**Background**

We sell pool equipment online to private owners. Many skim leaves, insects and pollen with a hand net every day. We want a cordless robotic pool skimmer that floats, drives itself, collects what lies on the surface and charges from the sun. It travels by parcel and gets no dealer set-up. Most returns in this trade come from leaks, clogged drives and parts broken in transit.

**Goals**

- Sweep a 32 m² pool about once an hour, starting by itself in water and turning away from walls.
- Hold 1.5 kg of wet debris, weighed out of the pool, and at least 2.5 litres. Keep particles down to 0.2 mm.
- Run 7 hours on a charge.
- Gain at least 3 hours' running from a clear day with six hours of full sun.
- Recharge within 5 hours from our 18 V, 2 A adapter (5.5 × 2.5 mm barrel plug).
- Be emptied from the poolside, and have its drive cleared, without tools.
- Show lights ahead and to both sides at dusk.

**Constraints**

- 20,000 a year.
- At most 560 × 510 × 280 mm and 7.5 kg.
- Any lithium battery stays under 100 Wh, for parcel carriage.
- Electrics to IP67. Chlorinated or salt water, full sun, air up to 40 °C.
- It is lifted wet and full by one front corner: 110 N. A corner hits the wall: 100 N. Any cover that the owner opens bears 25 N at its edge when open.
- On shallow ledges the owner can set it to keep its underside 15 mm off the floor.
- It runs only with nobody in the water.
- The maker is a contract manufacturer of household appliances. In house or through suppliers it has sheet-metal work, die casting, machining, plastics and rubber moulding, blow moulding, extrusion, foam conversion, painting and circuit-board assembly.

**Design reasoning**

## What the brief asks in numbers

Coordinates: x to port, y aft, z up from the lowest point of the keels.

- **Energy:** 7 h at a mean of 12 W is 84 Wh, and parcel carriage allows 100 Wh. Nine 18650 cells give 11.1 V × 7.8 Ah = 87 Wh.
- **Sun:** 3 h × 12 W = 36 Wh a day. Over six hours at 80% charging efficiency, that takes 7.5 W from a hot panel.
- **Sweep:** a mouth about 205 mm wide at 0.15 m/s covers 0.205 × 0.15 × 3600 = 111 m²/h. That leaves a factor of 3.5 for overlap and turning.
- **Drag:** about 0.04 m² of wetted front at 0.2 m/s gives ½ × 1000 × 0.04 × 0.2² = 0.8 N, and 1.8 N at 0.3 m/s.

## Letting the water through

| Choice | Option | Result |
|---|---|---|
| Hull | Single hull with a mouth | About 1.1 l/s enters (0.205 × 0.026 × 0.2 m/s) and needs its own way out |
| | **Two hulls, basket between** | Water leaves through the basket's floor and back |
| Buoyancy | Sealed hulls | Each inner shell has 15 screw and lead holes under water, besides the seam |
| | **Flooded hulls with foam** | A leak changes nothing |
| Drive | Paddle wheels outside | Two of 40 mm beside hulls about 440 mm across make 520 mm, so they would hit the pool's wall before the guide wheels |
| | One propeller and rudder | Cannot turn on the spot at a wall |
| | **Two ducted propellers** | Steers by unequal thrust |
| Intake | Open mouth | Debris drifts out when it backs off a wall |
| | **Paddle roller over a weir** | Pulls debris in and guards the mouth |
| Panel | 200 × 250 mm | About 7 W hot: 2.8 h a day, too little |
| | **250 × 300 mm** | 15 V × 0.7 A = 10.5 W hot: 4.2 h |

The keels are 346 mm apart amidships. The foam is sized to float the machine at about z = 118, an estimate for the tank test. Eight 4 mm holes in each keel flood and drain the hull.

## Weir, roller and basket

The weir lip is at z = 92, so about 26 mm of water runs over it. The roller is 54 mm across with its axis at z = 126, so its paddles dip about 19 mm. They clear the lip by 7 mm, and soft TPE bends over a twig.

Below the lip the basket holds 204 × 217 × 69 mm = 3.1 litres. Woven mesh of 150 microns covers 18 mm floor holes and 14 mm square back holes.

The roller belongs to the basket and lifts out with it. Its gear drops onto a pinion below, so the owner disconnects nothing. Module 2 teeth tolerate the basket's play. A guard keeps floating debris out of both gears. Two barbed rubber studs hold it to the hull until fingers pull it off; with screws, anything caught inside would take a screwdriver.

## Torque on the turning axes

| Axis | Needs | Has |
|---|---|---|
| Propellers | 0.8 N in all at 0.2 m/s | 0.02 N m at 2000 rpm = 4.2 W each. With half of that in the jet, about 2.8 N each at standstill, less what the ducts' guards take |
| Roller | 100 g of wet leaves at a tip: 1 N × 0.027 m = 0.027 N m | 0.18 N m at 77 rpm, 0.3 peak |

At peak the gear teeth carry 0.3 / 0.03 = 10 N. At 77 rpm the paddle tips move at 0.22 m/s, close to the travelling speed.

The thruster's magnet rotor runs in the water on plain bushes inside a potted stator, so it has no shaft seal to wear. The roller's gear motor cannot run wet. It sits in a pod with a lip seal and an O-ring. Each duct's intake guard pulls off forward by hand and lays the propeller open. Hair winds itself behind the propeller, and a hexagon nut would take a spanner. A self-locking wing nut holds it instead: 10 N from each finger on wings 18 mm across gives 0.18 N m.

## Corners that hit walls and get lifted

A guide wheel at each front corner rolls along the wall. It turns on a 5 mm stainless pin between two arms of the hull shell, and the pin's head and clip tie the arms together.

Lifting puts 110 N × 22 mm = 2.4 N m on the arms' root. Two 12 mm ribs hold the upper arm to about 10 MPa even if it carries everything. In a collision the pin sees 100 × 15 / 4 = 375 N mm, or 31 MPa.

Four telescopic legs have two positions, 27 mm apart. Drawn in, their feet sit above the keel line. Extended, they hold keels and ducts at least 18 mm off a ledge.

## Pieces, materials and processes

At 20,000 a year, moulding tools pay for the shaped pieces.

| Pieces | Material, process | What it asks of the shape |
|---|---|---|
| Hull shells, tray, deck, lid, ducts, legs, dry box | ASA for sun, injection moulded | 2.5–3 mm walls (1.8 mm in the legs), draft, rounded inside corners |
| Basket, wheels | PP, injection moulded | Slides for the basket's mouth and back |
| Meshes | PP cloth, die cut, welded on | Flat seats |
| Paddles, tyres, rub strips, gear guard's studs | TPE, injection moulded | Tyre moulded over its wheel |
| Gears, idle journal | Acetal, injection moulded | Thin web and rim |
| Propellers | Glass-filled PA6, injection moulded | Blades do not overlap |
| Window, light bar, side lenses | PC, injection moulded | Gates on hidden faces |
| Floats | Foam, moulded | Notches for wells and leads |
| Box seal, socket cap | Silicone, pressed | Simple parting |
| Roller shaft | 316 hexagon bar, sawn and turned | Tapped ends |

A hull's two shells may shrink differently over the 390 mm between their end screws. One locating socket is therefore round, and the other three are slots with 0.6 mm of float each way.

**Bought:** motors, battery, solar laminate, four ultrasonic sensors, lamp strips, sealed plugs, button, charging socket, nylon wing nuts and stainless fasteners.

## Keeping electricity dry

Hulls and deck may flood, so every electric part is sealed by itself. The dry box holds battery and main board. Its 3 mm silicone seal closes to 2.3 mm, a squeeze of 23%.

Nine leads end in sealed plugs on the box cover, about 37 mm above the waterline. The five from the hulls rise through holes in the deck tray. The panel's lead has a loop for the lid's swing. Two electrodes under the box start the machine in water.

## Assembly and service

1. Build the thrusters and roller drive, and fix them and the legs to the inner shells.
2. Close each hull over its float and lugs, then screw it to the deck tray.
3. Close and leak-test the dry box, hang it in the tray, press on the deck floats and plug in the hull leads.
4. Fit the finished deck, and plug its leads through the opening under the lid.
5. Drop in the basket, then fit the lid with its panel.

The owner opens the lid and lifts the basket by two grips. Eight deck screws open the way to the dry box.

## Check against the brief

| Target | Verdict |
|---|---|
| Size | Met: 505 × 457 × 230 mm, 250 high with legs out |
| Mass | Met: 6.5 kg |
| 32 m² an hour, self-start, wall avoidance | To be tested |
| 1.5 kg of debris | To be tested afloat |
| 2.5 litres; 0.2 mm | Met: 3.1 litres; 150 microns |
| 7 h | To be tested. At full thrust, thrusters, roller and side lights alone would take 1.5 A, and 7.8 Ah would last only 5.2 h. The controller therefore slows the thrusters until the whole machine averages no more than 12 W. Roller and side lights take 5.6 W of that, so the thrusters get at most 6.4 W. The run is then 87 / 12 = 7.2 h, with only 3% in hand on the pack's rated capacity. The sweep at that speed is to be tested too |
| 3 h from sun | 4.2 h at the 12 W mean that the controller holds, where full thrust with everything on would get no more than 3 h; to be tested |
| 5 h recharge | 7.8 Ah at 2 A is 3.9 h plus the tail; to be tested |
| Tool-free emptying and drive clearing | Emptying: met. Drive: missed in part. Intake guards, propellers and gear guard come off by hand, but hair wound behind either gear lies in a gap of about 4 mm, too narrow for fingers, and the pinion's clip and the roller gear's screw take a tool. Both gears need fastenings that fingers can undo. How well the wing nuts and the studs still hold after many removals is to be tested |
| Lights | Ahead: met, the bow bar stands at z = 168–196, at least 50 mm above the waterline. To the sides: not shown. Both side lights lie about 90–105 mm under water, at z = 12–29. How well they are seen from the poolside at dusk is to be tested; if poorly, they must move above the waterline |
| Battery under 100 Wh | Met: 87 Wh |
| No breakage in the parcel | Not shown: the packing isn't in the model yet. It has to be designed, then drop-tested with the machine inside |
| IP67, 40 °C air | To be tested; the charger chip is estimated at 111 °C in 30 °C air, so about 121 °C in 40 °C air, and margin is thin. The charger cuts its current as the chip heats; what that adds to the recharge is to be tested. Lithium-ion cells should be charged only up to about 45 °C, so how warm they get in the closed box beside the charger has to be worked out |
| Chlorinated or salt water | Not met yet: the roller motor's shaft is 304 steel and stands in the water, where chlorides can pit it under the lip seal. It has to be 316. How long the acetal gears and bushes withstand chlorine is to be tested |
| 110 N lift, 100 N impact | To be tested |
| 25 N on the open lid | To be tested: 25 N × 342 mm on a stop 9.5 mm from the hinge is 900 N, or 15 MPa of bearing pressure in the lid's knuckles |
| 15 mm off a ledge | At least 18 mm by the sizes; the hold of the legs' catches under the machine's weight is to be tested |

One hazard I don't accept is a child's finger in the propeller, whose peak force at the tip is 0.045 / 0.029 = 1.6 N. With spokes alone, a 15 mm ball would pass the intake guard, and the outlet would leave 16 mm open beside the motor with the blades 60 mm in. Three rings in the intake guard and two round the motor therefore leave gaps of at most 4.8 mm. At each end they take about a fifth of the open area. Both ends of the duct are to be tried with a child's test finger; the thrust this costs, and how soon leaves block the narrow gaps, are to be measured.

One part of this need is still missed. Intake guards and gear guard pull off by hand, and the gear teeth carry up to 10 N, so neither thrusters nor roller must run without their guards. A sealed switch at each guard, its lead and its input on the main board have to be worked out.

Trade-offs I accept:

- Fifteen newtons of sinking load, such as gravel, would put the bow down about 8° and the roller under water. Leaves nearly float.
- With the lid open the stern sinks by about 12°, and by 16° with the basket out. The button's lower edge then stays only about 13 mm clear of the water.
- Within about 9° of square, the deck's bow meets the wall before the wheels do.
- The deck is up to 5.6 mm thick under the front corners of the lid's recess and may show a slight sink.

Still open:

- The charging socket's cap has no tether and can be lost; the socket is sealed without it, but salt water would corrode its bare contacts. The cap needs a tether.
- The guards' switches and the gears' finger-released fastenings are not yet in the model that follows, and hold up the release of the moulds.
- So do the trials of the ducts' gaps: with a child's test finger, for thrust and for blocking by leaves.
- The tests of the charger's heat and of the run at a 12 W mean hold up the release for sale.

design.py (build123d, millimetres) builds the pieces and their assembly, and ends with product, the parts list, where each made piece names the folder of its shop programs. Its other words: bodies: what moves as one, the first standing still; joins: how the copies of a body hold; joints: a tree, each at 0 in the pose drawn; after: joints that move first; holds_by: the pair that keeps a setting, or hand, or load; lifted: off the floor for this move; stops: copies that meet at the end of a range; couples: gears, screws, belts and cables; cables: drawn only; order: each copy with the way it comes from, and how far; show: about six seconds of the product at work; comes_out: pulls right out; limbs: a latch, tab or flap that bends as part of its piece; carries: the load of its use; yearly: how many are made in a year; spec: the ratings, loads, sizes and flows of such a product; drives: what moves each axis; tools: tool points with their payload; balances: it walks, flies, swims or balances. Part 1 of 3:

FILE: design.py
"""Solar robotic pool skimmer: x to port, y aft, z up from the lowest point of the keels."""
import math
from functools import cache

from build123d import *


SIDES = (1, -1)  # port, starboard
PORT, STBD, AFT, FORE, UP, DOWN = (1, 0, 0), (-1, 0, 0), (0, 1, 0), (0, -1, 0), (0, 0, 1), (0, 0, -1)
WALL, THIN = 3, 2.5  # walls of the large shells and of the smaller mouldings
ROOT = WALL / 2  # radius in the inside corners of the large shells
SHUT_OFF = 4  # degrees that an edge leans where a mould's halves shut on each other
PILOT = {3.5: 2.8, 2.9: 2.3, 2.2: 1.8}  # for thread-forming screws
KNURL = 0.1  # a pin's knurl stands 0.25 over its diameter at the crests and is drawn at its mean
CLEAR = {3.5: 3.8, 2.9: 3.2, 2.2: 2.5}

# Hull lines. A level: its height amidships, its fall aft, where it starts and ends, and its breadths from the keel seam, outboard and inboard.
LEVELS = [(k / 17) ** 1.4 for k in range(18)]  # where the skins are lofted, closer at the keel
STATIONS = (0.002, 0.04, 0.13, 0.27, 0.5, 0.72, 0.9, 0.965, 0.998)
HULL_LINES = (
    (8, 0.041, -138, 190, (1, 2, 2, 2, 2, 2, 2, 2, 1), (1, 2, 2, 2, 2, 2, 2, 2, 1)),
    (10, 0.041, -164, 204, (4, 8, 12, 17, 22, 24, 19, 12, 4), (4, 8, 11, 14, 15, 15, 14, 10, 4)),
    (16, 0.034, -195, 224, (6, 12, 20, 30, 40, 42, 33, 21, 7), (6, 14, 22, 27, 29, 29, 24, 16, 6)),
    (40, 0.005, -210, 250, (8, 13, 24, 37, 48, 48, 36, 25, 10), (9, 19, 29, 35, 37, 36, 28, 17, 7)),
    (66, 0, -209, 264, (8, 13, 23, 38, 48, 47, 35, 26, 12), (9, 19, 29, 35, 37, 36, 28, 17, 7)),
    (90, 0.02, -209, 252, (8, 13, 18, 30, 40, 38, 29, 24, 12), (9, 21, 26, 31, 35, 35, 30, 18, 8)),
    (110, 0.045, -210, 224, (8, 14, 15, 23, 33, 30, 21, 16, 9), (11, 24, 22, 21, 27, 31, 32, 23, 10)),
    (129, 0.055, -211, 204, (8, 15, 14, 21, 28, 24, 15, 11, 7), (14, 28, 15, 12, 21, 27, 33, 25, 11)),
)
KEEL_X, KEEL_BOW_IN, KEEL_STERN_OUT = 173, 23, 9
SEAM = 0.1  # each hull shell stands back so far from the keel seam
RIDGE_X, RIDGE_SLANT = 153.4, 0.095  # the shells' upper edges fall away from this line, for draft
KEEL_HOLES, KEEL_HOLE_D, KEEL_HOLE_IN = [-139 + 49 * k for k in range(8)], 4, 7  # the hulls flood and drain through them
STEP_X, STEP_Y, STEP_Z = 120, (-135, 116), 42  # the tunnel narrows beside the basket
INLET_Y, INLET_Z = 68, 72  # the step is cut back before the duct, so that the intake guard draws off forward
HULL_SCREWS = ((172, -145, 42), (196, -25, 56), (199, 85, 56), (179, 245, 66))  # where each well meets its boss
WELL_D, WELL_BORE, BOSS_D = 12, 7.5, 7.5
DATUM_SCREW, SOCKET_FLOAT, SHELL_HOLE = HULL_SCREWS[2], 0.6, 4.2  # one socket is round; the others are slots that let the shells shrink apart lengthwise, and the screws' holes are ISO 273 coarse
LIGHT_ARC, LIGHT_H = ((-120, 24), (20, 18.5), (163, 17.5)), 10  # side light, in y and z
SILL_LAND = 0.6  # the hull's edge under the side light ends in a land so high, not in a feather edge
LENS_GATE_Y = LIGHT_ARC[-1][0] + LIGHT_H / 2 - 0.6  # a flat on the lens's aft tip keeps the gate's scar off the hull
RUB_OUTLINE = ((-128, 64), (-86, 61), (-86, 50), (10, 53), (120, 54), (232, 57), (232, 64), (120, 67), (10, 70), (-84, 74), (-124, 75))
RUB_T, RUB_PEGS, PEG_D = 3, ((-112, 68), (-55, 62), (15, 61), (60, 61), (140, 61), (205, 61)), 4  # pegs
SCOOP_OUTLINE, SCOOP_DEEP = ((-78, 82), (-20, 86), (54, 98), (54, 101), (-15, 96), (-72, 92)), 1.2
FLOAT_Y, FLOAT_INSET = (-202, 168), 3.4  # so it floats level, with the water between the paddles' tips and the roller's axis

# Deck lines: height amidships, fall aft, and half the outline from bow to stern
UNDERSIDE_Z, UNDERSIDE_FALL = 123, 0.055  # the deck tray lies on the hulls in this plane
LUGS = ((144, -130), (166, -20), (172, 90), (170, 180))  # clamped between the shells of a hull; the tray is screwed down on them
LUG_T, LUG_W, LUG_H, LUG_PEGS, LUG_SUNK, LUG_SEAT = 3, 16, 20.5, 4.5, 1, 3.5  # from its screw up to its top, which is sunk in the tray under a seat so thick
LUG_SCREWS = tuple((x, y, UNDERSIDE_Z - UNDERSIDE_FALL * y + LUG_SUNK - LUG_H) for x, y in LUGS)
CREASE_Z, CREASE_FALL = 133, 0.075  # deck and tray meet in this plane
ROOF_Z = 226
CEILING = (0.965, 0.93)  # the inside of the skin runs on to these shares of the roof's outline, past the wall of the lid's recess
UNDERSIDE = ((0, -228), (45, -228), (101, -222), (144, -217), (153, -180), (163, -110), (187, 0), (191, 115), (190, 180), (183, 220), (135, 221), (50, 221), (0, 221))
CREASE = ((0, -245), (45, -245), (103, -233), (147, -219), (160, -178), (173, -110), (189, 0), (193, 115), (192, 181), (185, 222), (135, 223.5), (50, 223.5), (0, 223.5))
DECK_LINES = (
    (CREASE_Z, CREASE_FALL, CREASE),
    (163, 0.04, ((0, -243.5), (45, -243.5), (102, -231), (146, -217.5), (158, -177), (169, -110), (182, 0), (185, 115), (184, 181), (179, 221), (132, 222), (50, 222), (0, 222))),
    (196, 0, ((0, -242), (45, -242), (99, -228), (136, -205), (152, -168), (163, -108), (172, 0), (173, 115), (172, 181), (168, 218), (128, 219), (50, 219), (0, 219))),
    (220, -0.015, ((0, -226), (45, -226), (90, -210), (123, -186), (143, -155), (155, -100), (162, 0), (163, 112), (161, 176), (157, 208), (122, 211), (50, 211), (0, 211))),
    (ROOF_Z, 0, ((0, -174), (45, -174), (85, -168), (114, -158), (134, -132), (141, -90), (143, 0), (144, 108), (144, 164), (141, 190), (114, 191), (50, 191), (0, 191))),
)
WELL_X, WELL_Y, WELL_TOP = 119, (-190, 106), 200  # the opening of the tray that the basket hangs in
TOWER_X, TOWER_Y = 130.5, (-112, -10, 90, 150)
TOWERS = [(s * TOWER_X, y) for s in SIDES for y in TOWER_Y]
ROLLER_LEAD_HOLE, STERN_LEAD_HOLE, PLUG_HOLE = (130.5, -63), (162, 197), 11  # every hole on a lead's way passes its plug
# The deck floats fill both galleries: they hold the stern up when the lid is open afloat, and the bow under a load. Rows: y and outer x at the foot, then at the top
DECK_FLOAT_LINES = ((-184, 146, -182, 137), (-110, 160, -110, 155), (0, 179, 0, 165), (110, 185, 110, 167), (175, 184, 173, 165), (212, 171, 208, 155))
DECK_FLOAT_IN, DECK_FLOAT_TOP, DECK_FLOAT_PEGS, PEG_TOP = (124.5, 126), 195, ((150, -85), (150, 125)), 152
RECESS_X, RECESS_Y, RECESS_Z = 138, (-168, 177.6), 209  # the lid lies in it
HATCH_X, HATCH_Y = 125, (-149, 107)
SERVICE_X, SERVICE_Y = 70, (120, 166)  # under the lid: the plugs of deck and lid are reached through it
TRANSOM_Y, CONTROLS_Z, BUTTON_X, SOCKET_X = 217, 178, -15, 15
TRANSOM_WAY = (0, math.cos(math.radians(2)), math.sin(math.radians(2)))
WINDOW_OUTLINE = ((127, 161), (126, 192), (60, 200), (-60, 200), (-126, 192), (-127, 161))  # in x and z
LIGHT_BAR_PATH, LIGHT_BAR_W = ((-75, 171), (-69, 193), (69, 193), (75, 171)), 5.5
BAR_GATE, BAR_GATE_D = (66, -227.5, LIGHT_BAR_PATH[1][1]), 3.6  # a pad on the light bar's back takes the gate's scar
LIP_X, LIP_Z = 61, (157, 160.5)  # the ledge under the window
FRONT_SENSOR, CORNER_SENSOR = (96, -224.5, 175), (143.5, 170)  # x, y, z of its seat; x, z on the skin
SENSOR_D, SENSOR_BEZEL, SENSOR_FACE, SENSOR_L = 18, 25, 1.2, 14

# Lid
LID_TOP, LID_SKIRT, LID_X, LID_Y, LID_CORNERS = 230, 214, 137, (-167, 175), (48, 4.5)
HINGE_Y, HINGE_Z, HINGE_PIN, LID_OPEN = 165, 219.5, (5, 25), 105
HINGE_LUG_X, HINGE_LUG_R = (125.7, 130.1), 5.5  # the deck holds each pin on both sides of the lid's knuckle
PANEL, PANEL_CORNER, PANEL_Y, PANEL_BOX_Y = (250, 300, 2.6), 30, -4, 128
TAPE, TAPE_X = (19, 230, 1.1), (-110, 0, 110)  # it lets panel and lid grow apart in the sun
LID_WINDOW, LID_BAR, LID_WINDOW_X, LID_ROWS = (78, 76), 12, 58, (-1, 0, 1)  # the lid is a frame: light to swing, and open behind the panel to cool it
PANEL_FLOOR = LID_TOP - 0.2 - PANEL[2] - TAPE[2]
LID_UNDER = PANEL_FLOOR - WALL
MAGNET, MAGNET_Y = (8, 3), -156.5

# Guide wheels
WHEEL_X, WHEEL_Y, WHEEL_Z = 192.5, -184, 64.5
WHEEL_D, RIM_D, RIM_IN, WHEEL_T, WHEEL_HUB, WHEEL_SPOKES, TREADS = 72, 64, 56.5, 9, 11, 8, 12
ARM_T, WHEEL_PIN, WHEEL_PIN_HEAD = 4, (5, 22), (9, 1.5)  # the pin's head and clip tie the arms together, which bear the machine if it is lifted there
WHEEL_PIN_Z, WHEEL_CLIP, WHEEL_CLIP_Z = WHEEL_Z - WHEEL_HUB / 2 - ARM_T, (4, 9, 0.7), WHEEL_Z + WHEEL_HUB / 2 + ARM_T + 0.25  # E-clip DIN 6799
ARM_RIB_Y, ARM_RIB_H = 7.5, 12  # on the upper arm
WHEEL_SLOT_Y = (-204, -145.5)  # the slot in the hull clears the tyre at both ends

# Anti-stranding legs
LEGS = ((124, -182, 22), (149, 232, 7))  # x, y and foot; the buttons face away from the hull's middle
SLEEVE_D, SLEEVE_L, LEG_D, LEG_L, LEG_BORE, FOOT_T = 18, 86, 14, 82, 10.4, 4
DETENTS, DETENT_D, DETENT_R = (22, 49), 5, (7.85, 9.6)  # the button's shoulder and tip: pressed flush, its cone rides in as the leg is pulled
CATCH_L, CATCH_W, CATCH_GAP, CATCH_PRESSED = 25, 5.4, 1, 6  # the sprung tongue that carries the leg's button
SLEEVE_BOSSES, SLEEVE_SEAT = (42, 72), 17

# Thrusters: sizes along y hold in the product, the others are from the axis
DUCT_X, DUCT_Z = 100, 41
GUARD_Y, SPIGOT_Y, COLLAR_Y, TONGUE_Y, DUCT_END, RING_END = 130, 134, 144, 189, 219, 223
DUCT_R, GUARD_SPOKES, CARRIER_PLAY = (33.6, 39.3), 8, 0.15  # radii behind the collar and at the end
INTAKE_RINGS, OUTLET_RINGS, RING_W = (11.6, 18, 24.4), (22.1, 28.5), 1.6  # their radii leave gaps of at most 4.8, too narrow for a child's finger
LATCH_W, LATCH_ROOT, LATCH_Y = 8, 150, 137  # a sprung tab of the duct holds the guard until a hand pulls it, on the hull's side
PROP_Y, PROP_D, PROP_PITCH, PROP_HUB, BLADES, BLADE_ANGLE = (150, 163), 58, 45, 9, 3, 74
CUP_Y, STATOR_Y, STATOR_D = (168, 192), (170, 190), 28
MOUNT_Y, MOUNT_Z, THRUSTER_LEAD_Y, CAP_SCREW_R, STATOR_LEAD_R = 186, 7, 204, 19, 10.5
SADDLE_X = DUCT_X + 38 + WALL  # the duct's screws bear on this face
BUSH = (4, 5.5, 4, 9.5, 0.75)  # bore, seat, length, flange and its thickness

# Basket and roller
BASKET_X, BASKET_Y, BASKET_Z, WEIR_Z = 104, (-121, 100), (20, 196.5), 92  # at the floor
GRIP_Y, GRIP_W, GRIP_SLOT = -30, 70, (46, 15)
BAR_Y, BAR_Z, CHEEK_Y = -143, 152, -138
CHEEK_FRONT = ((CHEEK_Y, 82), (CHEEK_Y - 1, BAR_Z))  # the upright edge of a cheek, in y and z
HOLE_PITCH, FLOOR_HOLE_D, BACK_HOLE = 30, 18, 14
FLOOR_HOLES = [(HOLE_PITCH * i, -100.5 + HOLE_PITCH * k) for i in range(-3, 4) for k in range(7)]
BACK_HOLES = [(HOLE_PITCH * i, 42 + HOLE_PITCH * k) for i in range(-3, 4) for k in range(4)]
LEDGE_Y, MESH_T, MESH_CORNER, FLOOR_MESH, BACK_MESH, BACK_MESH_Z = 60, 0.3, 3, (202, 202), (202, 112), 87
ROLLER_Y, ROLLER_Z, ROLLER_D, PADDLES, SEGMENTS, SEGMENT_L = -116, 126, 54, 6, 7, 29.2
SHAFT_AF, SHAFT_X, JOURNAL_D, JOURNAL_X = 8, (-106, 113), 14, (102.4, 106.7)
SHAFT_CHAMFER_D, SHAFT_TAP, TAP_DEEP, DRILL_DEEP, BACKLASH, GEAR_HUB = 7.4, 3, 8, 12, 0.2, 9
MODULE, PINION_TEETH, GEAR_TEETH, GEAR_X, MESH_ANGLE = 2, 30, 30, (110, 116), 20  # the pinion lies so far aft of plumb under the gear
GEAR_CENTRES = MODULE * (PINION_TEETH + GEAR_TEETH) / 2
PINION_Y = ROLLER_Y + GEAR_CENTRES * math.sin(math.radians(MESH_ANGLE))
PINION_Z = ROLLER_Z - GEAR_CENTRES * math.cos(math.radians(MESH_ANGLE))
CLIP, CLIP_X = (3.2, 7, 0.6), 109.3  # E-clip DIN 6799 before the pinion: groove, outside and thickness
DRIVE_PIN, DRIVE_PIN_X = (2, 12), 117.6  # crosses the motor's shaft and lies in a slot of the pinion
GUARD_X, GUARD_T, GUARD_GAP, GUARD_TOP = 107.2, (1.6, 2), 2.5, 150  # the gear guard: face, its face and rim thicknesses, room round the teeth
GUARD_STUDS, STUD_PAD = ((-129.5, 88), (-71, 110)), 1.5  # the hull's wall is so much thicker where the studs snap in
POTTING = (6.5, 5)  # round the roller motor's lead
MOTOR_X, MOTOR_D, MOTOR_HOLES, POD_X, POD_EARS, POD_LEAD = (126, 180), 25, 17, (119.5, 185.5), 21.5, 7.5  # 25GA-370 gear motor
GEARBOX_L, MOTOR_PAD, MOTOR_PAD_FITTED = 23, (25, 19, 3), 2  # a foam ring behind the motor takes up its length

# Dry box
BOX, BOX_Y, BOX_Z, FLANGE_Z, FLANGE_W = (220, 83), 164.5, (81, 150), 146, 10
SEAL_T, COVER_Z, CONNECTOR_RING = 3, (152.3, 154.8), (1.25, 1)  # the connectors' rings: free and squeezed
COVER_SCREWS = [(x, BOX_Y + s * 47.5) for s in SIDES for x in (-90, -30, 30, 90)] + [(s * 116, BOX_Y) for s in SIDES]
BOX_SCREWS = [(s * 118, BOX_Y + k * 24) for s in SIDES for k in SIDES]  # the cover is notched over them, so the box goes in shut
BATTERY = (168, 68, 20)  # 3 x 3 cells 18650
PAD, PAD_CORNER, PAD_T = (160, 60), 4, 2
BATTERY_Z = BOX_Z[0] + THIN + 0.7 * PAD_T
ELECTRODES, ELECTRODE_GROOVE = [(s * 97, 141) for s in SIDES], (6.5, 0.8)
BOARD, BOARD_Z, BOARD_SCREWS = (150, 66, 1.6), 136, ((70, -26), (-70, -26), (51, 11), (-51, 11), (0, -8))
# Sockets on the main board (JST XH): ways and place. The board hangs face down, so they are free to the hand when the cover lies open.
SOCKETS = {"bow": (8, 52, -23), "charge": (2, -26, -23), "solar": (2, 0, -23), "button": (3, 26, -23), "roller": (2, -52, -23),
           "port thruster": (3, -64, 23), "port light": (2, -38, 23), "starboard light": (2, 38, 23), "starboard thruster": (3, 64, 23),
           "battery": (3, -66, -8), "electrodes": (2, 66, -8)}
XH_PITCH, XH_H = 2.5, 9.8
# Each lead from outside ends in a sealed plug on the cover, over its socket on the board; a membrane vent lets the box breathe.
CONNECTORS = {name: (-x, BOX_Y + y) for name, (ways, x, y) in SOCKETS.items() if name not in ("battery", "electrodes")}
VENT, CONNECTOR_FACE, CONNECTOR_TAIL, PLUG = (0, BOX_Y + 23), 4, 11, (10, 26)
CONNECTOR_Z = COVER_Z[1] + CONNECTOR_RING[1]

# The bow board lies potted in a tray behind the window; its sockets (JST JWPF) are sealed and stand out of the resin
BOW_BOARD, BOW_BOARD_AT, BOW_BOARD_HOLES, BOW_BOARD_HOLE_D = (140, 30, 1.6), (0, -199, 180), ((55, -4), (-55, -4)), 10  # its back
BOW_SOCKETS = {"loom": (8, 0, -7), "port front": (4, 19, -8), "port corner": (4, 35, -8), "starboard front": (4, -19, -8), "starboard corner": (4, -35, -8)}
BOW_LEDS, LED_STRING = [(11.6 * (k - 5.5), LIGHT_BAR_PATH[1][1] - BOW_BOARD_AT[2] - 1.5) for k in range(12)], 3
BOW_RESISTORS, BOW_PULL_UP = [(x + 5, y - 5) for x, y in BOW_LEDS[::LED_STRING]], (0, 2)
BOW_CHIPS = {name: ((x - 2.5, y + 6.5), (x + 3.5, y + 6.5)) for name, (ways, x, y) in BOW_SOCKETS.items() if name != "loom"}  # a capacitor and a diode for each sensor
JWPF, JWPF_H = {4: (11, 8.4), 8: (11.8, 12.5)}, (16, 25)  # plan; height alone and with its plug
LAMP_TRAY_T, LAMP_TRAY_Z, RESIN_Z = 1.6, (-2.5, 7), 5.1  # wall; floor and rim, and the resin's level, from the board's back
LEAD_D = 3.5


def tan(degrees):
    return math.tan(math.radians(degrees))


def steps(count):
    return [k / count for k in range(count + 1)]


def mid(pair):
    return (pair[0] + pair[1]) / 2


def span(pair):
    return pair[1] - pair[0]


def post(at, way, length, d, draft=0.6):
    """A round post or hole, d across where it starts, that narrows by its draft."""
    plane = Plane(at, z_dir=way)
    return Solid.make_cone(d / 2, d / 2 - length * tan(draft), length, plane) if draft else Solid.make_cylinder(d / 2, length, plane)


def pilot(at, way, depth, screw):
    """The cored hole that a thread-forming screw cuts into."""
    return post(at, way, depth, PILOT[screw], 0.55)


def block(at, way, length, wide, high, radius=0, draft=1):
    """A block that narrows by its draft. Wide lies along x (along y if the block runs along x); radius is one for all corners, or one for each end of high."""
    plane = Plane(at, x_dir=AFT if way[0] else PORT, z_dir=way)
    if draft < 0:
        grow = -length * tan(draft)
        radius = tuple(r + grow for r in radius)[::-1] if isinstance(radius, tuple) else radius and radius + grow
        return block(Vector(at) + Vector(way) * length, tuple(-w for w in way), length, wide + 2 * grow, high + 2 * grow, radius, -draft)
    with BuildPart() as solid:
        with BuildSketch(plane) as outline:
            Rectangle(wide, high)
            for end, r in zip((0, -1), radius if isinstance(radius, tuple) else (radius, radius)):
                if r:
                    fillet(outline.vertices().group_by(Axis.Y)[end], r)
        extrude(amount=length, taper=draft)
    return solid.part.solid()


def slot(at, way, length, long, wide, draft):
    """A slotted hole that runs along x and is long in y."""
    with BuildPart() as hole:
        with BuildSketch(Plane(at, x_dir=AFT, z_dir=way)):
            SlotOverall(long, wide)
        extrude(amount=length, taper=draft)
    return hole.part.solid()


def eased(solid, way, radius):
    """A solid with the edges of its end that way rounded."""
    return solid.fillet(radius, solid.faces().sort_by(Axis((0, 0, 0), way))[-1].edges())


def turned(profile, axis=Axis.Z):
    """A solid of revolution from points (radius, along the axis)."""
    across = Vector(AFT if axis.direction.X else PORT)
    return Solid.revolve(Face(Wire.make_polygon([axis.position + across * r + axis.direction * h for r, h in profile])), 360, axis)


def plate(plane, outline, length, radius=0, grow=0, draft=0):
    """An outline with rounded corners, drawn out along its plane's normal."""
    with BuildPart() as solid:
        with BuildSketch(plane) as sketch:
            with BuildLine():
                Polyline(*outline, close=True)
            make_face()
            if radius:
                fillet(sketch.vertices(), radius)
            if grow:
                offset(amount=grow)
        extrude(amount=length, dir=plane.z_dir, taper=draft)
    return solid.part.solid()


def falling(z, fall):
    """A plane that falls toward the stern."""
    return Plane((0, 0, z), x_dir=PORT, z_dir=(0, fall, 1))


def facing(at, way):
    """The place of a piece whose z points that way."""
    return Plane(at, x_dir=AFT if way[0] else PORT, z_dir=way).location


def meets(solid, start, way):
    """Where a line from start first meets a solid, and the normal there."""
    return solid.find_intersection_points(Axis(start, way))[0]


def starboard(part):
    return mirror(part, about=Plane.YZ)


def fair(points, t):
    """The point at t, 0 to 1, of the fair curve that these points pull (a cubic B-spline)."""
    spans = len(points) - 3
    knots, k = [0, 0, 0, *range(spans + 1), spans, spans, spans], min(int(t * spans), spans - 1)
    near = list(points[k:k + 4])
    for r in (1, 2, 3):
        for j in range(3, r - 1, -1):
            share = (t * spans - knots[j + k]) / (knots[j + k + 4 - r] - knots[j + k])
            near[j] = tuple(a + (b - a) * share for a, b in zip(near[j - 1], near[j]))
    return near[3]


def inward(surface, u, v, inset):
    """The point that lies inset under a surface whose u runs anticlockwise, seen from above, and whose v rises."""
    if not inset:
        return surface(u, v)
    along = surface(min(u + 0.002, 1), v) - surface(max(u - 0.002, 0), v)
    up = surface(u, min(v + 0.002, 1)) - surface(u, max(v - 0.002, 0))
    return surface(u, v) - along.cross(up).normalized() * inset


def curve(points, closed=False):
    return Edge.make_spline(points, periodic=closed, parameters=list(range(len(points) + closed)))


def ring(points):
    """A closed outline from its port half; it starts at the stern."""
    half = [Vector(0, points[0].Y, points[0].Z), *points[1:-1], Vector(0, points[-1].Y, points[-1].Z)]
    return Wire([curve([Vector(-p.X, p.Y, p.Z) for p in half[:0:-1]] + half[:-1], closed=True)])


# ---------------------------------------------------------------- hulls

def seam_x(y, z):
    """Where the two shells of the port hull meet: along the keel, and leaning inboard up the stem."""
    keel = KEEL_X - KEEL_BOW_IN * max((20 - y) / 230, 0) ** 3 + KEEL_STERN_OUT * max((y - 150) / 110, 0) ** 2
    return keel + (151 + 0.085 * y - keel) * max((z - 55) / 80, 0) ** 2


@cache
def hull_surface(half):
    """The outer (1) or inner (-1) skin of the port hull."""
    net = []
    for z, fall, bow, stern, outboard, inboard in HULL_LINES:
        breadths = zip((0, *STATIONS, 1), (0, *(outboard if half > 0 else inboard), 0))
        net.append([(b, y := bow + (stern - bow) * t, z - fall * y) for t, b in breadths])

    @cache
    def surface(u, v):
        b, y, z = fair([fair(level, u) for level in net], v)
        return Vector(seam_x(y, z) + half * b, y, z)
    return surface


def flattened(points, v, inset, rise=0):
    """The lowest and the highest level stay plane; rise is the draft of the keel's flat."""
    if v not in (0, 1):
        return points
    z, fall = HULL_LINES[-int(v)][:2]
    return [Vector(p.X, p.Y, z - fall * p.Y + (0.2 * inset if v else inset + rise * (p.X - KEEL_X))) for p in points]


def hull_top(half, below=0, draft=0.6):
    """The plane that a hull's half ends in, under the tray."""
    slope = half * tan(draft)
    return Plane((RIDGE_X, 0, UNDERSIDE_Z - below), z_dir=(slope, UNDERSIDE_FALL - slope * RIDGE_SLANT, 1))


def waterline(half, v, inset):
    """Points of one level of a hull's half, inset under the skin."""
    return flattened([inward(hull_surface(half), u, v, half * inset * (v > 0)) for u in steps(24)], v, inset)


@cache
def hull_skin(half, inset=0):
    """Half of the port hull as one solid, inset under the skin. It runs on past the seam and above the tray's underside."""
    sections = []
    for v in LEVELS:
        points = waterline(half, v, inset)
        back = [Vector(seam_x(p.Y, p.Z) - half * (4 + inset / 2), p.Y, p.Z) for p in (points[-1] + (points[0] - points[-1]) * t for t in steps(10))]
        sections.append(Wire([curve(flattened(side, v, inset, half * tan(0.8))) for side in ([back[-1], *points[1:-1], back[0]], back)]))
    return Solid.make_loft(sections)


@cache
def beyond_seam(half, gap):
    """All that lies on the other side of the seam from this half, and gap more."""
    sections = []
    for z in range(-45, 176, 20):
        line = [Vector(seam_x(y, z) + half * gap, y, z) for y in range(-260, 321, 20)]
        corners = [line[-1], Vector(KEEL_X - half * 160, line[-1].Y, z), Vector(KEEL_X - half * 160, line[0].Y, z), line[0]]
        sections.append(Wire([curve(line), *(Edge.make_line(a, b) for a, b in zip(corners, corners[1:]))]))
    return Solid.make_loft(sections)


def duct_r(y):
    return DUCT_R[0] + span(DUCT_R) * (y - COLLAR_Y) / (DUCT_END - COLLAR_Y)


def hull_step(inset, length, draft):
    """The flat beside the basket, less the inlet of the duct; the hollow behind it has rounded corners."""
    step = block((STEP_X + inset, mid(STEP_Y), STEP_Z + 50), PORT, length, span(STEP_Y) - 2 * inset, 100 - 2 * inset, 22 - inset, -draft)
    step -= block((STEP_X - 1, INLET_Y + 40, INLET_Z - 40), PORT, 40, 80 + 2 * inset, 80 + 2 * inset, 8 + inset, draft)
    return eased(step.solid(), STBD, ROOT) if inset >= WALL else step


@cache
def hull_body(half, inset=0):
    """The half hull with its step, the duct's saddle and the seats of the legs."""
    if half > 0:
        return hull_skin(half, inset)
    with BuildPart() as body:
        add(hull_skin(half, inset))
        add(hull_step(inset, 22.5 - inset / 3, 3))
        if not inset:
            fillet(body.edges(Select.NEW).filter_by(GeomType.BSPLINE), ROOT)
        face = SADDLE_X - WALL + inset if inset else DUCT_X + 33
        add(block((face, MOUNT_Y + 10, DUCT_Z), PORT, 22, 36 - 2 * inset, 28 - 2 * inset, 7 - inset, -2))
        if not inset:
            add(turned([(0, COLLAR_Y), (DUCT_R[0], COLLAR_Y), (DUCT_R[1], DUCT_END), (0, DUCT_END)], Axis((DUCT_X, 0, DUCT_Z), AFT)).rotate(Axis((DUCT_X, 0, DUCT_Z), AFT), 180), mode=Mode.SUBTRACT)
        for x, y, foot in LEGS:
            tall = SLEEVE_L + 1 + 2 * inset
            add(block((x + SLEEVE_D / 2 + 0.5 + inset, y, foot + SLEEVE_L / 2), STBD, 35, SLEEVE_D - 3 + 2 * inset, tall, 2 + inset, -12), mode=Mode.SUBTRACT)
        add([post((x + SLEEVE_SEAT + inset, y, foot + z), STBD, 22, 7 + 2 * inset, -1.5) for x, y, foot in LEGS for z in SLEEVE_BOSSES], mode=Mode.SUBTRACT)
    return body.part.solid()


@cache
def hull_inside(half):
    """All that lies inside the middle of a hull shell's wall, or beyond its seam; bosses end there."""
    return hull_body(half, WALL / 2) + beyond_seam(half, 0.7)


def hull_shell(half, extra=()):
    """The bare wall of a hull's half, from the seam to the underside of the tray."""
    with BuildPart() as shell:
        add([hull_body(half), *extra])
        add(hull_body(half, WALL), mode=Mode.SUBTRACT)
        add(beyond_seam(half, SEAM), mode=Mode.SUBTRACT)
        split(bisect_by=hull_top(half), keep=Keep.BOTTOM)
    return shell.part


def hull_layer(shape, outer, inner):
    """What a shape holds of the outer skin between two depths."""
    return (shape & hull_skin(1, outer)) - hull_skin(1, inner)


def light_band(high, lift=0, draft=1):
    with BuildPart() as band:
        with BuildSketch(Plane.YZ.offset(225)):
            with BuildLine() as line:
                ThreePointArc(*[(y, z + lift) for y, z in LIGHT_ARC])
            SlotArc(line.edge(), high + 50 * tan(draft))
        extrude(amount=54, dir=STBD, taper=draft)
    return band.part.solid()


def sill_land(opening):
    """All that lies outboard of the land on the lower edge of the side light's opening."""
    (fore, high), (aft, low) = LIGHT_ARC[0], LIGHT_ARC[-1]
    sill = [meets(opening, (200, fore + (aft - fore) * t, 0), UP)[0] for t in steps(12)]
    foot = [meets(hull_skin(1), (240, p.Y, p.Z - SILL_LAND), STBD)[0] for p in sill]
    with BuildPart() as cut:
        with BuildSketch():
            with BuildLine():
                land = Spline(*[(p.X, p.Y) for p in foot])
                Polyline(land @ 1, (240, aft + 10), (240, fore - 10), land @ 0)
            make_face()
        extrude(amount=mid((low, high)), dir=UP)
    return cut.part


def keel_holes():
    return [post((seam_x(y, 0) - KEEL_HOLE_IN, y, -10), UP, 26 - HULL_LINES[0][1] * y + 4 * (y > 190), KEEL_HOLE_D, 0) for y in KEEL_HOLES]


def wheel_pin_hole():
    """Through both arms, from the seat of the pin's head."""
    seat, bore = WHEEL_PIN_HEAD[0] / 2 + 1, WHEEL_PIN[0] / 2
    return turned([(0, -80), (seat + 2, -80), (seat, 0), (bore, 0), (bore, WHEEL_PIN[1]), (0, WHEEL_PIN[1])], Axis((WHEEL_X, WHEEL_Y, WHEEL_PIN_Z), UP))


def wheel_slot():
    return block((WHEEL_X + 15, mid(WHEEL_SLOT_Y), WHEEL_Z), STBD, 53.5, span(WHEEL_SLOT_Y), WHEEL_HUB + 1, 3.5, 0.6)


@cache
def make_outer_hull_port():
    with BuildPart() as arms:
        with BuildSketch(Plane.XY.offset(WHEEL_Z)):
            with Locations((WHEEL_X, WHEEL_Y)):
                Circle(11)
            with BuildLine():
                Polyline((156, -201), (WHEEL_X + 1.8, WHEEL_Y - 10.8), (WHEEL_X + 4, WHEEL_Y + 10.2), (172, -165), close=True)
            make_face()
        extrude(amount=WHEEL_HUB, both=True)
        add(block((WHEEL_X + 15, WHEEL_Y, WHEEL_Z), STBD, 60, 60, WHEEL_HUB + 2 * ARM_T, 0, -0.6), mode=Mode.INTERSECT)
        root, top = WHEEL_X - 34, WHEEL_Z + WHEEL_HUB / 2 + ARM_T
        for y in (WHEEL_Y - ARM_RIB_Y, WHEEL_Y + ARM_RIB_Y):
            rib = plate(Plane.XZ.offset(-y - 2), [(root, top - 1), (WHEEL_X + 6, top - 1), (WHEEL_X + 6, top + 1), (root + 10, top + ARM_RIB_H), (root, top + ARM_RIB_H)], 4)
            add(rib & block((root, y, top), PORT, 45, 2.6, 40, 0, 0.55))
    with BuildPart() as shell:
        add(hull_shell(1, arms.solids()))
        add([post(at, PORT, 40, BOSS_D, -0.6) & hull_inside(1) for at in HULL_SCREWS + LUG_SCREWS])
        for at in HULL_SCREWS + LUG_SCREWS:
            add(pilot(at, PORT, meets(hull_skin(1, WALL), (240, *at[1:]), STBD)[0].X - at[0] - 0.7, 3.5), mode=Mode.SUBTRACT)
        opening = light_band(LIGHT_H + 0.3)
        add([wheel_slot(), wheel_pin_hole(), opening], mode=Mode.SUBTRACT)
        add(sill_land(opening), mode=Mode.SUBTRACT)
        add([post((185, y, z), PORT, 40, PEG_D + 0.1, 0) for y, z in RUB_PEGS], mode=Mode.SUBTRACT)
        add(plate(Plane.YZ.offset(185), SCOOP_OUTLINE, 40, 1) - hull_skin(1, SCOOP_DEEP), mode=Mode.SUBTRACT)
    return shell.part


def make_outer_hull_starboard():
    return starboard(make_outer_hull_port())


def wells():
    """The outboard end of each screw well; a lug lies between the upper ones and their bosses."""
    return [Vector(at) for at in HULL_SCREWS] + [Vector(at) - Vector(LUG_T, 0, 0) for at in LUG_SCREWS]


def well_bores():
    return [post(at - Vector(THIN, 0, 0), STBD, 90, WELL_BORE, -0.6) for at in wells()]


def pod_post_cores():
    return [post((STEP_X - 1, at.Y, at.Z), PORT, at.X - STEP_X - 11.5, 5.2) for at in pod_posts()]


def guard_stud_holes():
    return [post((STEP_X, y, z), PORT, 8, CLEAR[2.9]) for y, z in GUARD_STUDS]


def pod_posts():
    return [Vector(POD_X[1] - THIN, PINION_Y + s * POD_EARS, PINION_Z) for s in SIDES]


def shell_socket(at):
    """It takes the end of a boss of the outer shell."""
    long = BOSS_D + 0.2 + 2 * SOCKET_FLOAT
    hollow = post(at, PORT, 2, BOSS_D + 0.2, -3) if at == DATUM_SCREW else slot(at, PORT, 2, long, BOSS_D + 0.2, -3)
    return post(at, PORT, 2, WELL_D, 0) - hollow


@cache
def inner_hull():
    with BuildPart() as shell:
        add(hull_shell(-1))
        add([post(at, STBD, 90, WELL_D, -0.6) & hull_inside(-1) for at in wells()])
        fillet([root for root in shell.edges(Select.NEW) if root.is_closed], ROOT)
        add([shell_socket(at) for at in HULL_SCREWS])  # sockets that locate the outer shell
        add([post((x - LUG_T, y + s * LUG_PEGS, z), PORT, LUG_T - 0.5, 2.2, 2) for x, y, z in LUG_SCREWS for s in SIDES])  # locate the lugs
        add(well_bores(), mode=Mode.SUBTRACT)
        add([post(at, STBD, WALL, SHELL_HOLE, 0) for at in wells()], mode=Mode.SUBTRACT)
        add([post((x + SLEEVE_SEAT, y, foot + z), PORT, WALL, CLEAR[2.9], 0) for x, y, foot in LEGS for z in SLEEVE_BOSSES], mode=Mode.SUBTRACT)
        add([post((SADDLE_X, MOUNT_Y, DUCT_Z + s * MOUNT_Z), STBD, 8, CLEAR[2.9], 0) for s in SIDES], mode=Mode.SUBTRACT)
        add([post((SADDLE_X, THRUSTER_LEAD_Y, DUCT_Z), STBD, 8, PLUG_HOLE, 0), *keel_holes()], mode=Mode.SUBTRACT)
    return shell.part


def make_inner_hull_port():
    with BuildPart() as shell:
        add(inner_hull())
        add([post(at, STBD, at.X - STEP_X - 1, 8, -0.6) for at in pod_posts()])
        add([post((STEP_X + WALL / 2, y, z), PORT, WALL / 2 + STUD_PAD, 6.2) for y, z in GUARD_STUDS])
        add(pod_post_cores() + [pilot(at, STBD, 10, 2.9) for at in pod_posts()] + guard_stud_holes(), mode=Mode.SUBTRACT)
        add(post((STEP_X, PINION_Y, PINION_Z), PORT, WALL, 16.2, 0), mode=Mode.SUBTRACT)  # takes the nose of the motor pod
    return shell.part


def make_inner_hull_starboard():
    return starboard(inner_hull())


def lug_pilot():
    return pilot((-LUG_T / 2, 0, LUG_H), DOWN, 12, 3.5)


def make_hull_lug():
    with BuildPart() as lug:
        add(block((0, 0, (LUG_H - 11) / 2), STBD, LUG_T, LUG_W, LUG_H + 5, (3, 3), 0))
        add(turned([(0, WELL_D / 2 + 0.8), (BOSS_D / 2, WELL_D / 2 + 0.8), (BOSS_D / 2, LUG_H - 0.5), (BOSS_D / 2 - 0.5, LUG_H), (0, LUG_H)], Axis((-LUG_T / 2, 0, 0), UP)))
        add([lug_pilot(), post((0, 0, 0), STBD, LUG_T, SHELL_HOLE, 0), *(post((0, s * LUG_PEGS, 0), STBD, LUG_T, 2.3, 0) for s in SIDES)], mode=Mode.SUBTRACT)
    return lug.part


@cache
def make_side_lens_port():
    arc = Edge.make_three_point_arc(*[(240, y + k * LIGHT_H, z - LIGHT_H / 2) for k, (y, z) in enumerate(LIGHT_ARC, -1)])
    sill = [meets(hull_skin(1), arc @ t, STBD)[0] for t in steps(8)]
    with BuildPart() as lens:
        with BuildSketch():  # its back stops short of a feather edge
            with BuildLine():
                back = Spline(*[(p.X - 4.5, p.Y) for p in sill])
                Polyline(back @ 1, (240, sill[-1].Y), (240, sill[0].Y), back @ 0)
            make_face()
        extrude(amount=40, dir=UP)
        add(hull_layer(light_band(LIGHT_H), -0.5, WALL), mode=Mode.INTERSECT)
        split(bisect_by=Plane((0, LENS_GATE_Y, 0), z_dir=FORE))
    return lens.part


def make_side_lens_starboard():
    return starboard(make_side_lens_port())


@cache
def make_lamp_strip_port():  # sold straight, and drawn as it lies bent behind its lens
    with BuildPart() as strip:
        add(hull_layer(light_band(7, 1.5, 0), WALL + 0.08, WALL + 1.6))
    return strip.part


def make_lamp_strip_starboard():
    return starboard(make_lamp_strip_port())


@cache
def make_rub_strip_port():
    with BuildPart() as strip:
        add(hull_layer(plate(Plane.YZ.offset(186), RUB_OUTLINE, 45, 3), -RUB_T, -0.05))
        for y, z in RUB_PEGS:  # barbed pegs
            outside = meets(hull_skin(1), (240, y, z), STBD)[0].X
            inside, normal = meets(hull_skin(1, WALL), (240, y, z), STBD)
            barb = inside.X - 2.6 * math.hypot(normal.Y, normal.Z) / abs(normal.X)
            add(turned([(0, outside + 1.5), (PEG_D / 2, outside + 1.5), (PEG_D / 2, barb), (2.6, barb), (2.6, barb - 0.5), (1.5, barb - 2), (0, barb - 2)], Axis((0, y, z), PORT)))
    return strip.part


def make_rub_strip_starboard():
    return starboard(make_rub_strip_port())


def waisted(y, z, wide, high, radius):
    """A notch across the float that opens both ways from the seam."""
    return [block((seam_x(y, min(z, 115)), y, z), way, 70, wide, high, radius, -1.5) for way in (PORT, STBD)]


@cache
def make_hull_float_port():  # fills the hull and sits on the screw wells
    sections = []
    for v in LEVELS:
        outer, inner = (waterline(half, v, FLOAT_INSET) for half in SIDES)
        bow, stern = ((outer[k] + inner[k]) / 2 for k in (0, -1))
        sections.append(Wire([curve([bow, *outer[1:-1], stern]), curve([stern, *inner[-2:0:-1], bow])]))
    with BuildPart() as foam:
        add(Solid.make_loft(sections))
        add(hull_step(FLOAT_INSET, 27, 1.5))
        for half in SIDES:
            split(bisect_by=hull_top(half, 0.5, 1), keep=Keep.BOTTOM)
        notches = [(FLOAT_Y[0] - 50, 70, 100, 200, 0), (FLOAT_Y[1] + 70, 70, 140, 200, 0), (WHEEL_Y - 5, WHEEL_Z, 88, 15, 5), (*HULL_SCREWS[0][1:], WELL_D + 2, WELL_D + 2, 6),
                   (PINION_Y, PINION_Z, 35, 35, 17), (PINION_Y, PINION_Z, 2 * POD_EARS + 11, 11, 5), (PINION_Y + 18, PINION_Z - 7, 36, 20, 4)]
        for notch in notches + [(y, z + 20, LUG_W + 3, 57, 4) for x, y, z in LUG_SCREWS[:-1]]:
            add(waisted(*notch), mode=Mode.SUBTRACT)
        x, y, foot = LEGS[0]
        add(block((x + SLEEVE_SEAT + WALL + 3.5, y - 10, foot + SLEEVE_L / 2 - 20), STBD, 35, 56, SLEEVE_L + 52, 4, -3), mode=Mode.SUBTRACT)  # room for the bow leg's seat
        add(block((ROLLER_LEAD_HOLE[0] + 8, ROLLER_LEAD_HOLE[1], PINION_Z + 27), STBD, 20, 7, 84, 3, -3), mode=Mode.SUBTRACT)  # the roller motor's lead rises here
        add([block((STEP_X + 10.5, y, z), STBD, 12, 14, 9, 4, -3) for y, z in GUARD_STUDS], mode=Mode.SUBTRACT)
        add([post((x + 30, y, z), STBD, 115, WELL_D - 1, -0.6) for x, y, z in HULL_SCREWS[1:3]], mode=Mode.SUBTRACT)
        add(light_band(9, 1.5, 3) - hull_skin(1, WALL + 2), mode=Mode.SUBTRACT)  # room for the lamp strip
    return foam.part


def make_hull_float_starboard():
    return starboard(make_hull_float_port())


def make_guide_wheel():
    with BuildPart() as wheel:
        for s in SIDES:
            rim, hub = s * WHEEL_T / 2, s * WHEEL_HUB / 2
            add(turned([(RIM_IN / 2, 0), (RIM_D / 2 + 0.8, 0), (RIM_D / 2 + 0.8, s * 0.8), (RIM_D / 2, s * 0.8), (RIM_D / 2 - 0.1, rim), (RIM_IN / 2 + 0.1, rim)]))
            add(turned([(2.6, 0), (5.5, 0), (5.4, hub), (3.1, hub), (2.66, hub - s * 0.4)]))
            for k in range(WHEEL_SPOKES):
                add(block((17, 0, 0), (0, 0, s), WHEEL_T / 2 - 0.5, 24.5, 2.2).rotate(Axis.Z, 360 * k / WHEEL_SPOKES))
    return wheel.part


def make_tyre():
    with BuildPart() as tyre:
        with BuildSketch(Plane.XZ) as section:
            with Locations((RIM_D / 2 - 0.5, 0)):
                Rectangle((WHEEL_D - RIM_D) / 2 + 0.5, WHEEL_T - 0.4, align=(Align.MIN, Align.CENTER))
            fillet(section.vertices().group_by(Axis.X)[-1], 2.5)
        revolve(axis=Axis.Z)
        add(make_guide_wheel(), mode=Mode.SUBTRACT)
        for k in range(TREADS):
            with Locations(Rot(0, 0, 360 * (k + 0.5) / TREADS) * Pos(WHEEL_D / 2 + 0.4, 0, 0) * Rot(45, 0, 0)):
                Box(2, 1.4, 12, mode=Mode.SUBTRACT)
    return tyre.part


def sleeve_bore():
    waist = SLEEVE_L / 2
    return turned([(0, -25), (LEG_D / 2 + 0.8, -25), (LEG_D / 2 + 0.15, waist), (LEG_D / 2 + 0.8, SLEEVE_L + 25), (0, SLEEVE_L + 25)])


def sleeve_pilots():
    """The lower one opens into the bore, for its screw is the leg's stop."""
    return [post((x, 0, z), PORT, 35, PILOT[2.9], 0) for x, z in zip((LEG_D / 2 - 1, SLEEVE_D / 2), SLEEVE_BOSSES)]


def make_leg_sleeve():
    with BuildPart() as sleeve:
        with Locations((0, 0, FOOT_T)):
            Cylinder(SLEEVE_D / 2, SLEEVE_L - FOOT_T, align=(Align.CENTER, Align.CENTER, Align.MIN))
        chamfer(sleeve.edges().sort_by(Axis.Z)[0], 0.6)  # a groove for the fingers over the leg's foot
        add([post((SLEEVE_SEAT, 0, z), STBD, 12, 6.6, 0) for z in SLEEVE_BOSSES])
        add([sleeve_bore(), *sleeve_pilots(), *(post((0, -10, z), AFT, 20, DETENT_D + 0.8, 0) for z in DETENTS)], mode=Mode.SUBTRACT)
    return sleeve.part


def leg_bore():
    return post((0, 0, THIN), UP, SLEEVE_L + 20, LEG_BORE - 2 * (DETENTS[1] - THIN) * tan(0.55), -0.55)


def catch_outline(grow):
    """The leg's tongue, from its root up and round the button."""
    tall = CATCH_L + CATCH_W / 2 + grow
    return block((0, -2, DETENTS[1] - CATCH_L + tall / 2), FORE, 3 * LEG_D, CATCH_W + 2 * grow, tall, (0, 1.5), 0)


def leg_slot():
    """The lower screw of the sleeve ends in it, so that the leg neither turns nor drops out"""
    return block((-LEG_D, 0, SLEEVE_BOSSES[0] + span(DETENTS) / 2 - 0.3), PORT, 2 * LEG_D, 3.6, span(DETENTS) + 3.6, 1.7, 0)


def make_leg():
    with BuildPart() as leg:
        add(turned([(0, 0), (1.5, 0), (SLEEVE_D / 2 - 0.6, 0.4), (SLEEVE_D / 2, 1), (SLEEVE_D / 2, FOOT_T - 0.1), (LEG_D / 2, FOOT_T), (LEG_D / 2, LEG_L - 0.5), (LEG_D / 2 - 0.3, LEG_L), (0, LEG_L)]))
        add(turned([(0, 4), (DETENT_D / 2, 4), (DETENT_D / 2 - 0.05, DETENT_R[0]), (DETENT_D / 2 - span(DETENT_R), DETENT_R[1]), (0, DETENT_R[1])], Axis((0, 0, DETENTS[1]), FORE)))
        add([leg_bore(), leg_slot(), catch_outline(CATCH_GAP) - catch_outline(0)], mode=Mode.SUBTRACT)
    return leg.part


# ---------------------------------------------------------------- deck tray, deck, bow window and lid

def floor_z(y):
    """The top of the tray's floor."""
    return UNDERSIDE_Z + WALL - UNDERSIDE_FALL * y


@cache
def tray_skin(inset=0):
    """The deck tray as one solid, from its flat underside up to the crease; an inset one runs past the crease."""
    def surface(u, v):
        (x0, y0), (x1, y1) = fair(UNDERSIDE, u), fair(CREASE, u)
        x, y = (a + (b - a) * v * (1.8 - 0.8 * v) for a, b in ((x0, x1), (y0, y1)))
        low, high = UNDERSIDE_Z - UNDERSIDE_FALL * y + inset, CREASE_Z - CREASE_FALL * y + (inset != 0)
        return Vector(x, y, low + (high - low) * v * (0.6 + 0.4 * v))
    sections = []
    for v in steps(4):
        points = []
        for u in steps(30):
            along = surface(min(u + 0.002, 1), v) - surface(max(u - 0.002, 0), v)
            step = Vector(-along.Y, along.X).normalized() * inset
            points.append(surface(u, v) + step - Vector(0, 0, step.Y * (CREASE_FALL if v else UNDERSIDE_FALL)))
        sections.append(ring(points))
    return Solid.make_loft(sections)


def well(grow, draft):
    """The basket's well from its top down, grow outside the room in it."""
    return block((0, mid(WELL_Y), WELL_TOP), DOWN, 95, 2 * (WELL_X + 0.7 + grow), span(WELL_Y) + 2 * (0.7 + grow), (6 + grow, 24 + grow), draft)


def tower_bridge(x, y, top, wide, ends, radius=0):
    """From a tower's side to the wall of the well."""
    return block((math.copysign(mid(ends), x), y, top), DOWN, 90, span(ends), wide, radius, -0.9)


def tower_cores():
    top = RECESS_Z - WALL - 15
    return [tower_bridge(x, y, top, 4.8, (WELL_X + 3.3, TOWER_X + 2.4), 2.2) if y < WELL_Y[1] else post((x, y, top), DOWN, 90, 4.8, -0.9) for x, y in TOWERS]


def lug_tops():
    return [Vector(s * (x - LUG_T / 2), y, z + LUG_H) for s in SIDES for x, y, z in LUG_SCREWS]

def make_deck_tray():
    in_floor = falling(UNDERSIDE_Z + WALL / 2, UNDERSIDE_FALL)
    with BuildPart() as standing:
        add(well(2.4, -0.55))
        add([post((x, y, RECESS_Z - WALL), DOWN, 100, 9.4, -0.9) for x, y in TOWERS])
        add([tower_bridge(x, y, BASKET_Z[1] - WALL, 9.2, (WELL_X + 2, TOWER_X)) for x, y in TOWERS if y < WELL_Y[1]])
        fillet([root for root in standing.edges(Select.NEW) if root.length > 50 and abs(root.center().X) < WELL_X + 5], ROOT + 0.5)
        add([post((x, y, FLANGE_Z - WALL), DOWN, 40, 7, -0.6) for x, y in BOX_SCREWS])
        add([block((s * x, y, PEG_TOP), DOWN, 50, 8, 1.6, 0, -0.6) for s in SIDES for x, y in DECK_FLOAT_PEGS])
        add([post(at + Vector(0, 0, LUG_SEAT), DOWN, 6, BOSS_D + 3.5, -3) for at in lug_tops()])
        split(bisect_by=in_floor)
    with BuildPart() as tray:
        add(tray_skin())
        add(tray_skin(WALL), mode=Mode.SUBTRACT)
        add(standing.part)
        fillet([foot for foot in tray.edges(Select.NEW) if abs(foot.center().X) < TOWER_X + 7], ROOT)  # at the feet of well, towers and posts
        add([post(at, DOWN, 3, BOSS_D, -15) + post(at, UP, LUG_SEAT, CLEAR[3.5], 0) for at in lug_tops()], mode=Mode.SUBTRACT)  # sockets that locate the hulls
        add([well(0, 0.55), *tower_cores()], mode=Mode.SUBTRACT)
        add(block((0, 0, BASKET_Z[1] - THIN), UP, 10, 2 * WELL_X + 8, 2 * LEDGE_Y + 0.8, 0, -3), mode=Mode.SUBTRACT)  # seats of the basket
        add(block((0, BOX_Y, 100), UP, 30, BOX[0] + 1.6, BOX[1] + 1.6, 12.8, 0.6), mode=Mode.SUBTRACT)
        add([pilot((x, y, RECESS_Z - WALL), DOWN, 11.5, 3.5) for x, y in TOWERS], mode=Mode.SUBTRACT)
        add([pilot((x, y, FLANGE_Z - WALL), DOWN, FLANGE_Z - WALL - floor_z(y), 3.5) for x, y in BOX_SCREWS], mode=Mode.SUBTRACT)
        add(post((*ROLLER_LEAD_HOLE, 105), UP, 30, PLUG_HOLE + 0.5), mode=Mode.SUBTRACT)
        add([post((s * STERN_LEAD_HOLE[0], STERN_LEAD_HOLE[1], 105), UP, 30, PLUG_HOLE + LEAD_D + 0.5) for s in SIDES], mode=Mode.SUBTRACT)
    return tray.part


@cache
def make_deck_float_port():
    foot = [Vector(x, y, floor_z(y)) for y, x, *top in DECK_FLOAT_LINES]
    top = [Vector(x, y, DECK_FLOAT_TOP) for *low, y, x in DECK_FLOAT_LINES]
    sections = []
    for side, inner in zip((foot, top), DECK_FLOAT_IN):
        corners = [side[-1], Vector(inner, side[-1].Y, side[-1].Z), Vector(inner, side[0].Y, side[0].Z), side[0]]
        sections.append(Wire([Edge.make_spline(side, parameters=[row[0] for row in DECK_FLOAT_LINES]), *(Edge.make_line(a, b) for a, b in zip(corners, corners[1:]))]))
    with BuildPart() as foam:
        add(Solid.make_loft(sections, ruled=True))
        add([block((TOWER_X - 8, y, 100), UP, 100, 32, 15, 7, -1) for y in TOWER_Y], mode=Mode.SUBTRACT)
        add(block((ROLLER_LEAD_HOLE[0] - 7, ROLLER_LEAD_HOLE[1] + 4, 100), UP, 100, 32, 22, 6, -1), mode=Mode.SUBTRACT)
        x, y = STERN_LEAD_HOLE  # the stern leads rise in its corner and cross on a ledge
        add([block((x + 12, y + 12, 100), UP, 100, 40, 40, 6, -1), block((x - 20, y + 12, DECK_FLOAT_TOP - 16), UP, 20, 70, 48, 0, -1)], mode=Mode.SUBTRACT)
        add([post(at + Vector(0, 0, LUG_SEAT + 4), DOWN, 10, BOSS_D + 4.5, -3) for at in lug_tops()[:len(LUGS)]], mode=Mode.SUBTRACT)
        add([block((x, y, PEG_TOP + 1), DOWN, 45, 7.4, 1.4, 0, -0.6) for x, y in DECK_FLOAT_PEGS], mode=Mode.SUBTRACT)
    return foam.part


def make_deck_float_starboard():
    return starboard(make_deck_float_port())


@cache
def deck_surface():
    net = [[(x, y, z - fall * y) for x, y in outline] for z, fall, outline in DECK_LINES]
    return cache(lambda u, v: Vector(fair([fair(level, u) for level in net], v)))


@cache
def deck_skin(inset=0, roof=()):
    """The deck as one solid, inset under the skin; an inset one runs past the crease. With roof, the skin runs on smoothly over the flat, to these shares of its outline."""
    sections = []
    for v in steps(9):
        points = [inward(deck_surface(), u, v, inset) for u in steps(30)]
        if v in (0, 1):
            points = [Vector(p.X, p.Y, ROOF_Z - inset if v else CREASE_Z - CREASE_FALL * p.Y - (inset != 0)) for p in points]
        sections.append(ring(points))
    return Solid.make_loft(sections + [ring([Vector(share * p.X, share * p.Y, p.Z) for p in points]) for share in roof])


def on_transom(x, out=0, up=0):
    return Plane((x, TRANSOM_Y, CONTROLS_Z), x_dir=STBD, z_dir=TRANSOM_WAY).from_local_coords((0, up, out))


@cache
def deck_body(inset=0):
    """The deck with the lid's recess, its finger hollow and the flat for the button and the socket"""
    lean = (ROOF_Z - RECESS_Z) * tan(2)
    with BuildPart() as body:
        add(deck_skin(WALL, CEILING) if inset == WALL else deck_skin(inset))
        recess = block((0, mid(RECESS_Y), RECESS_Z - inset), UP, 30, 2 * (RECESS_X + inset), span(RECESS_Y) + 2 * (inset - lean), tuple(r + 0.5 + inset for r in LID_CORNERS), -2)
        add(eased(recess, DOWN, ROOT + inset), mode=Mode.SUBTRACT)
        if inset == WALL:
            fillet(body.edges(Select.NEW), ROOT)
        add(eased(block((0, RECESS_Y[0] - 8, RECESS_Z + 5 - inset), UP, 30, 64 + 2 * inset, 32 + 2 * inset, 12 + inset, -8), DOWN, ROOT + inset), mode=Mode.SUBTRACT)
        add(block(on_transom(0, -inset, 12), TRANSOM_WAY, 15, 72 + inset, 54 + inset, 10 + inset / 2, -35), mode=Mode.SUBTRACT)
    return body.part.solid()


def window_prism(grow=0, draft=0):
    return plate(Plane.XZ.offset(190), WINDOW_OUTLINE, 80, 11, grow, draft)


@cache
def corner_sensor_seat(side):
    """The middle of a corner sensor's seat, and the way that it looks."""
    point, look = meets(deck_skin(), (side * CORNER_SENSOR[0], -260, CORNER_SENSOR[1]), AFT)
    return point - look * (SENSOR_FACE + 0.7), look


def sensor_hole(at, look):
    return post(at, look, 25, SENSOR_BEZEL + 0.3, -2) + post(at + look, -look, 7, SENSOR_D + 0.5, 2)


def corner_sensor_hole(side):
    """Seat and hole of a corner sensor; their aft walls lean, so that a slide draws out of them athwart"""
    at, look = corner_sensor_seat(side)
    aft = (Vector(side, 0, 0) - look * abs(look.X)).normalized()
    lean = abs(aft.X / look.X) + 0.05
    with BuildPart() as hole:
        for start, length, d in ((0, 6, SENSOR_BEZEL + 0.3), (-2.8, 3.2, SENSOR_D + 0.2)):
            for along in (0, length):
                with BuildSketch(Plane(at + look * (start + along) + aft * along * lean / 2, x_dir=aft.cross(look), z_dir=look)):
                    Circle(d / 2 + along * (lean / 2 + 0.03))
            loft()
    return hole.part.solid()


def hinge_pin_holes():
    return [post((s * (HINGE_LUG_X[0] - 1), HINGE_Y, HINGE_Z), (s, 0, 0), 90, HINGE_PIN[0], 0) for s in SIDES]


def hinge_lug(side):
    """It stands inboard of the lid's knuckle and is tied to the wall that stops the lid"""
    front, back = HINGE_Y - HINGE_LUG_R, RECESS_Y[1] + 1
    with BuildPart() as lug:
        add(block((side * mid(HINGE_LUG_X), mid((front, back)), RECESS_Z - 1), UP, HINGE_Z + HINGE_LUG_R - RECESS_Z + 1, span(HINGE_LUG_X), back - front, 0, 0.6))
        fillet(lug.edges().filter_by(Axis.X).group_by(Axis.Z)[-1].sort_by(Axis.Y)[0], HINGE_LUG_R - 0.5)
    return lug.part


def control_holes():
    return [post(on_transom(x, -WALL / 2) - Vector(0, 3, 0), AFT, 40, d, -0.6) for x, d in ((BUTTON_X, 16.2), (SOCKET_X, 12.2))]
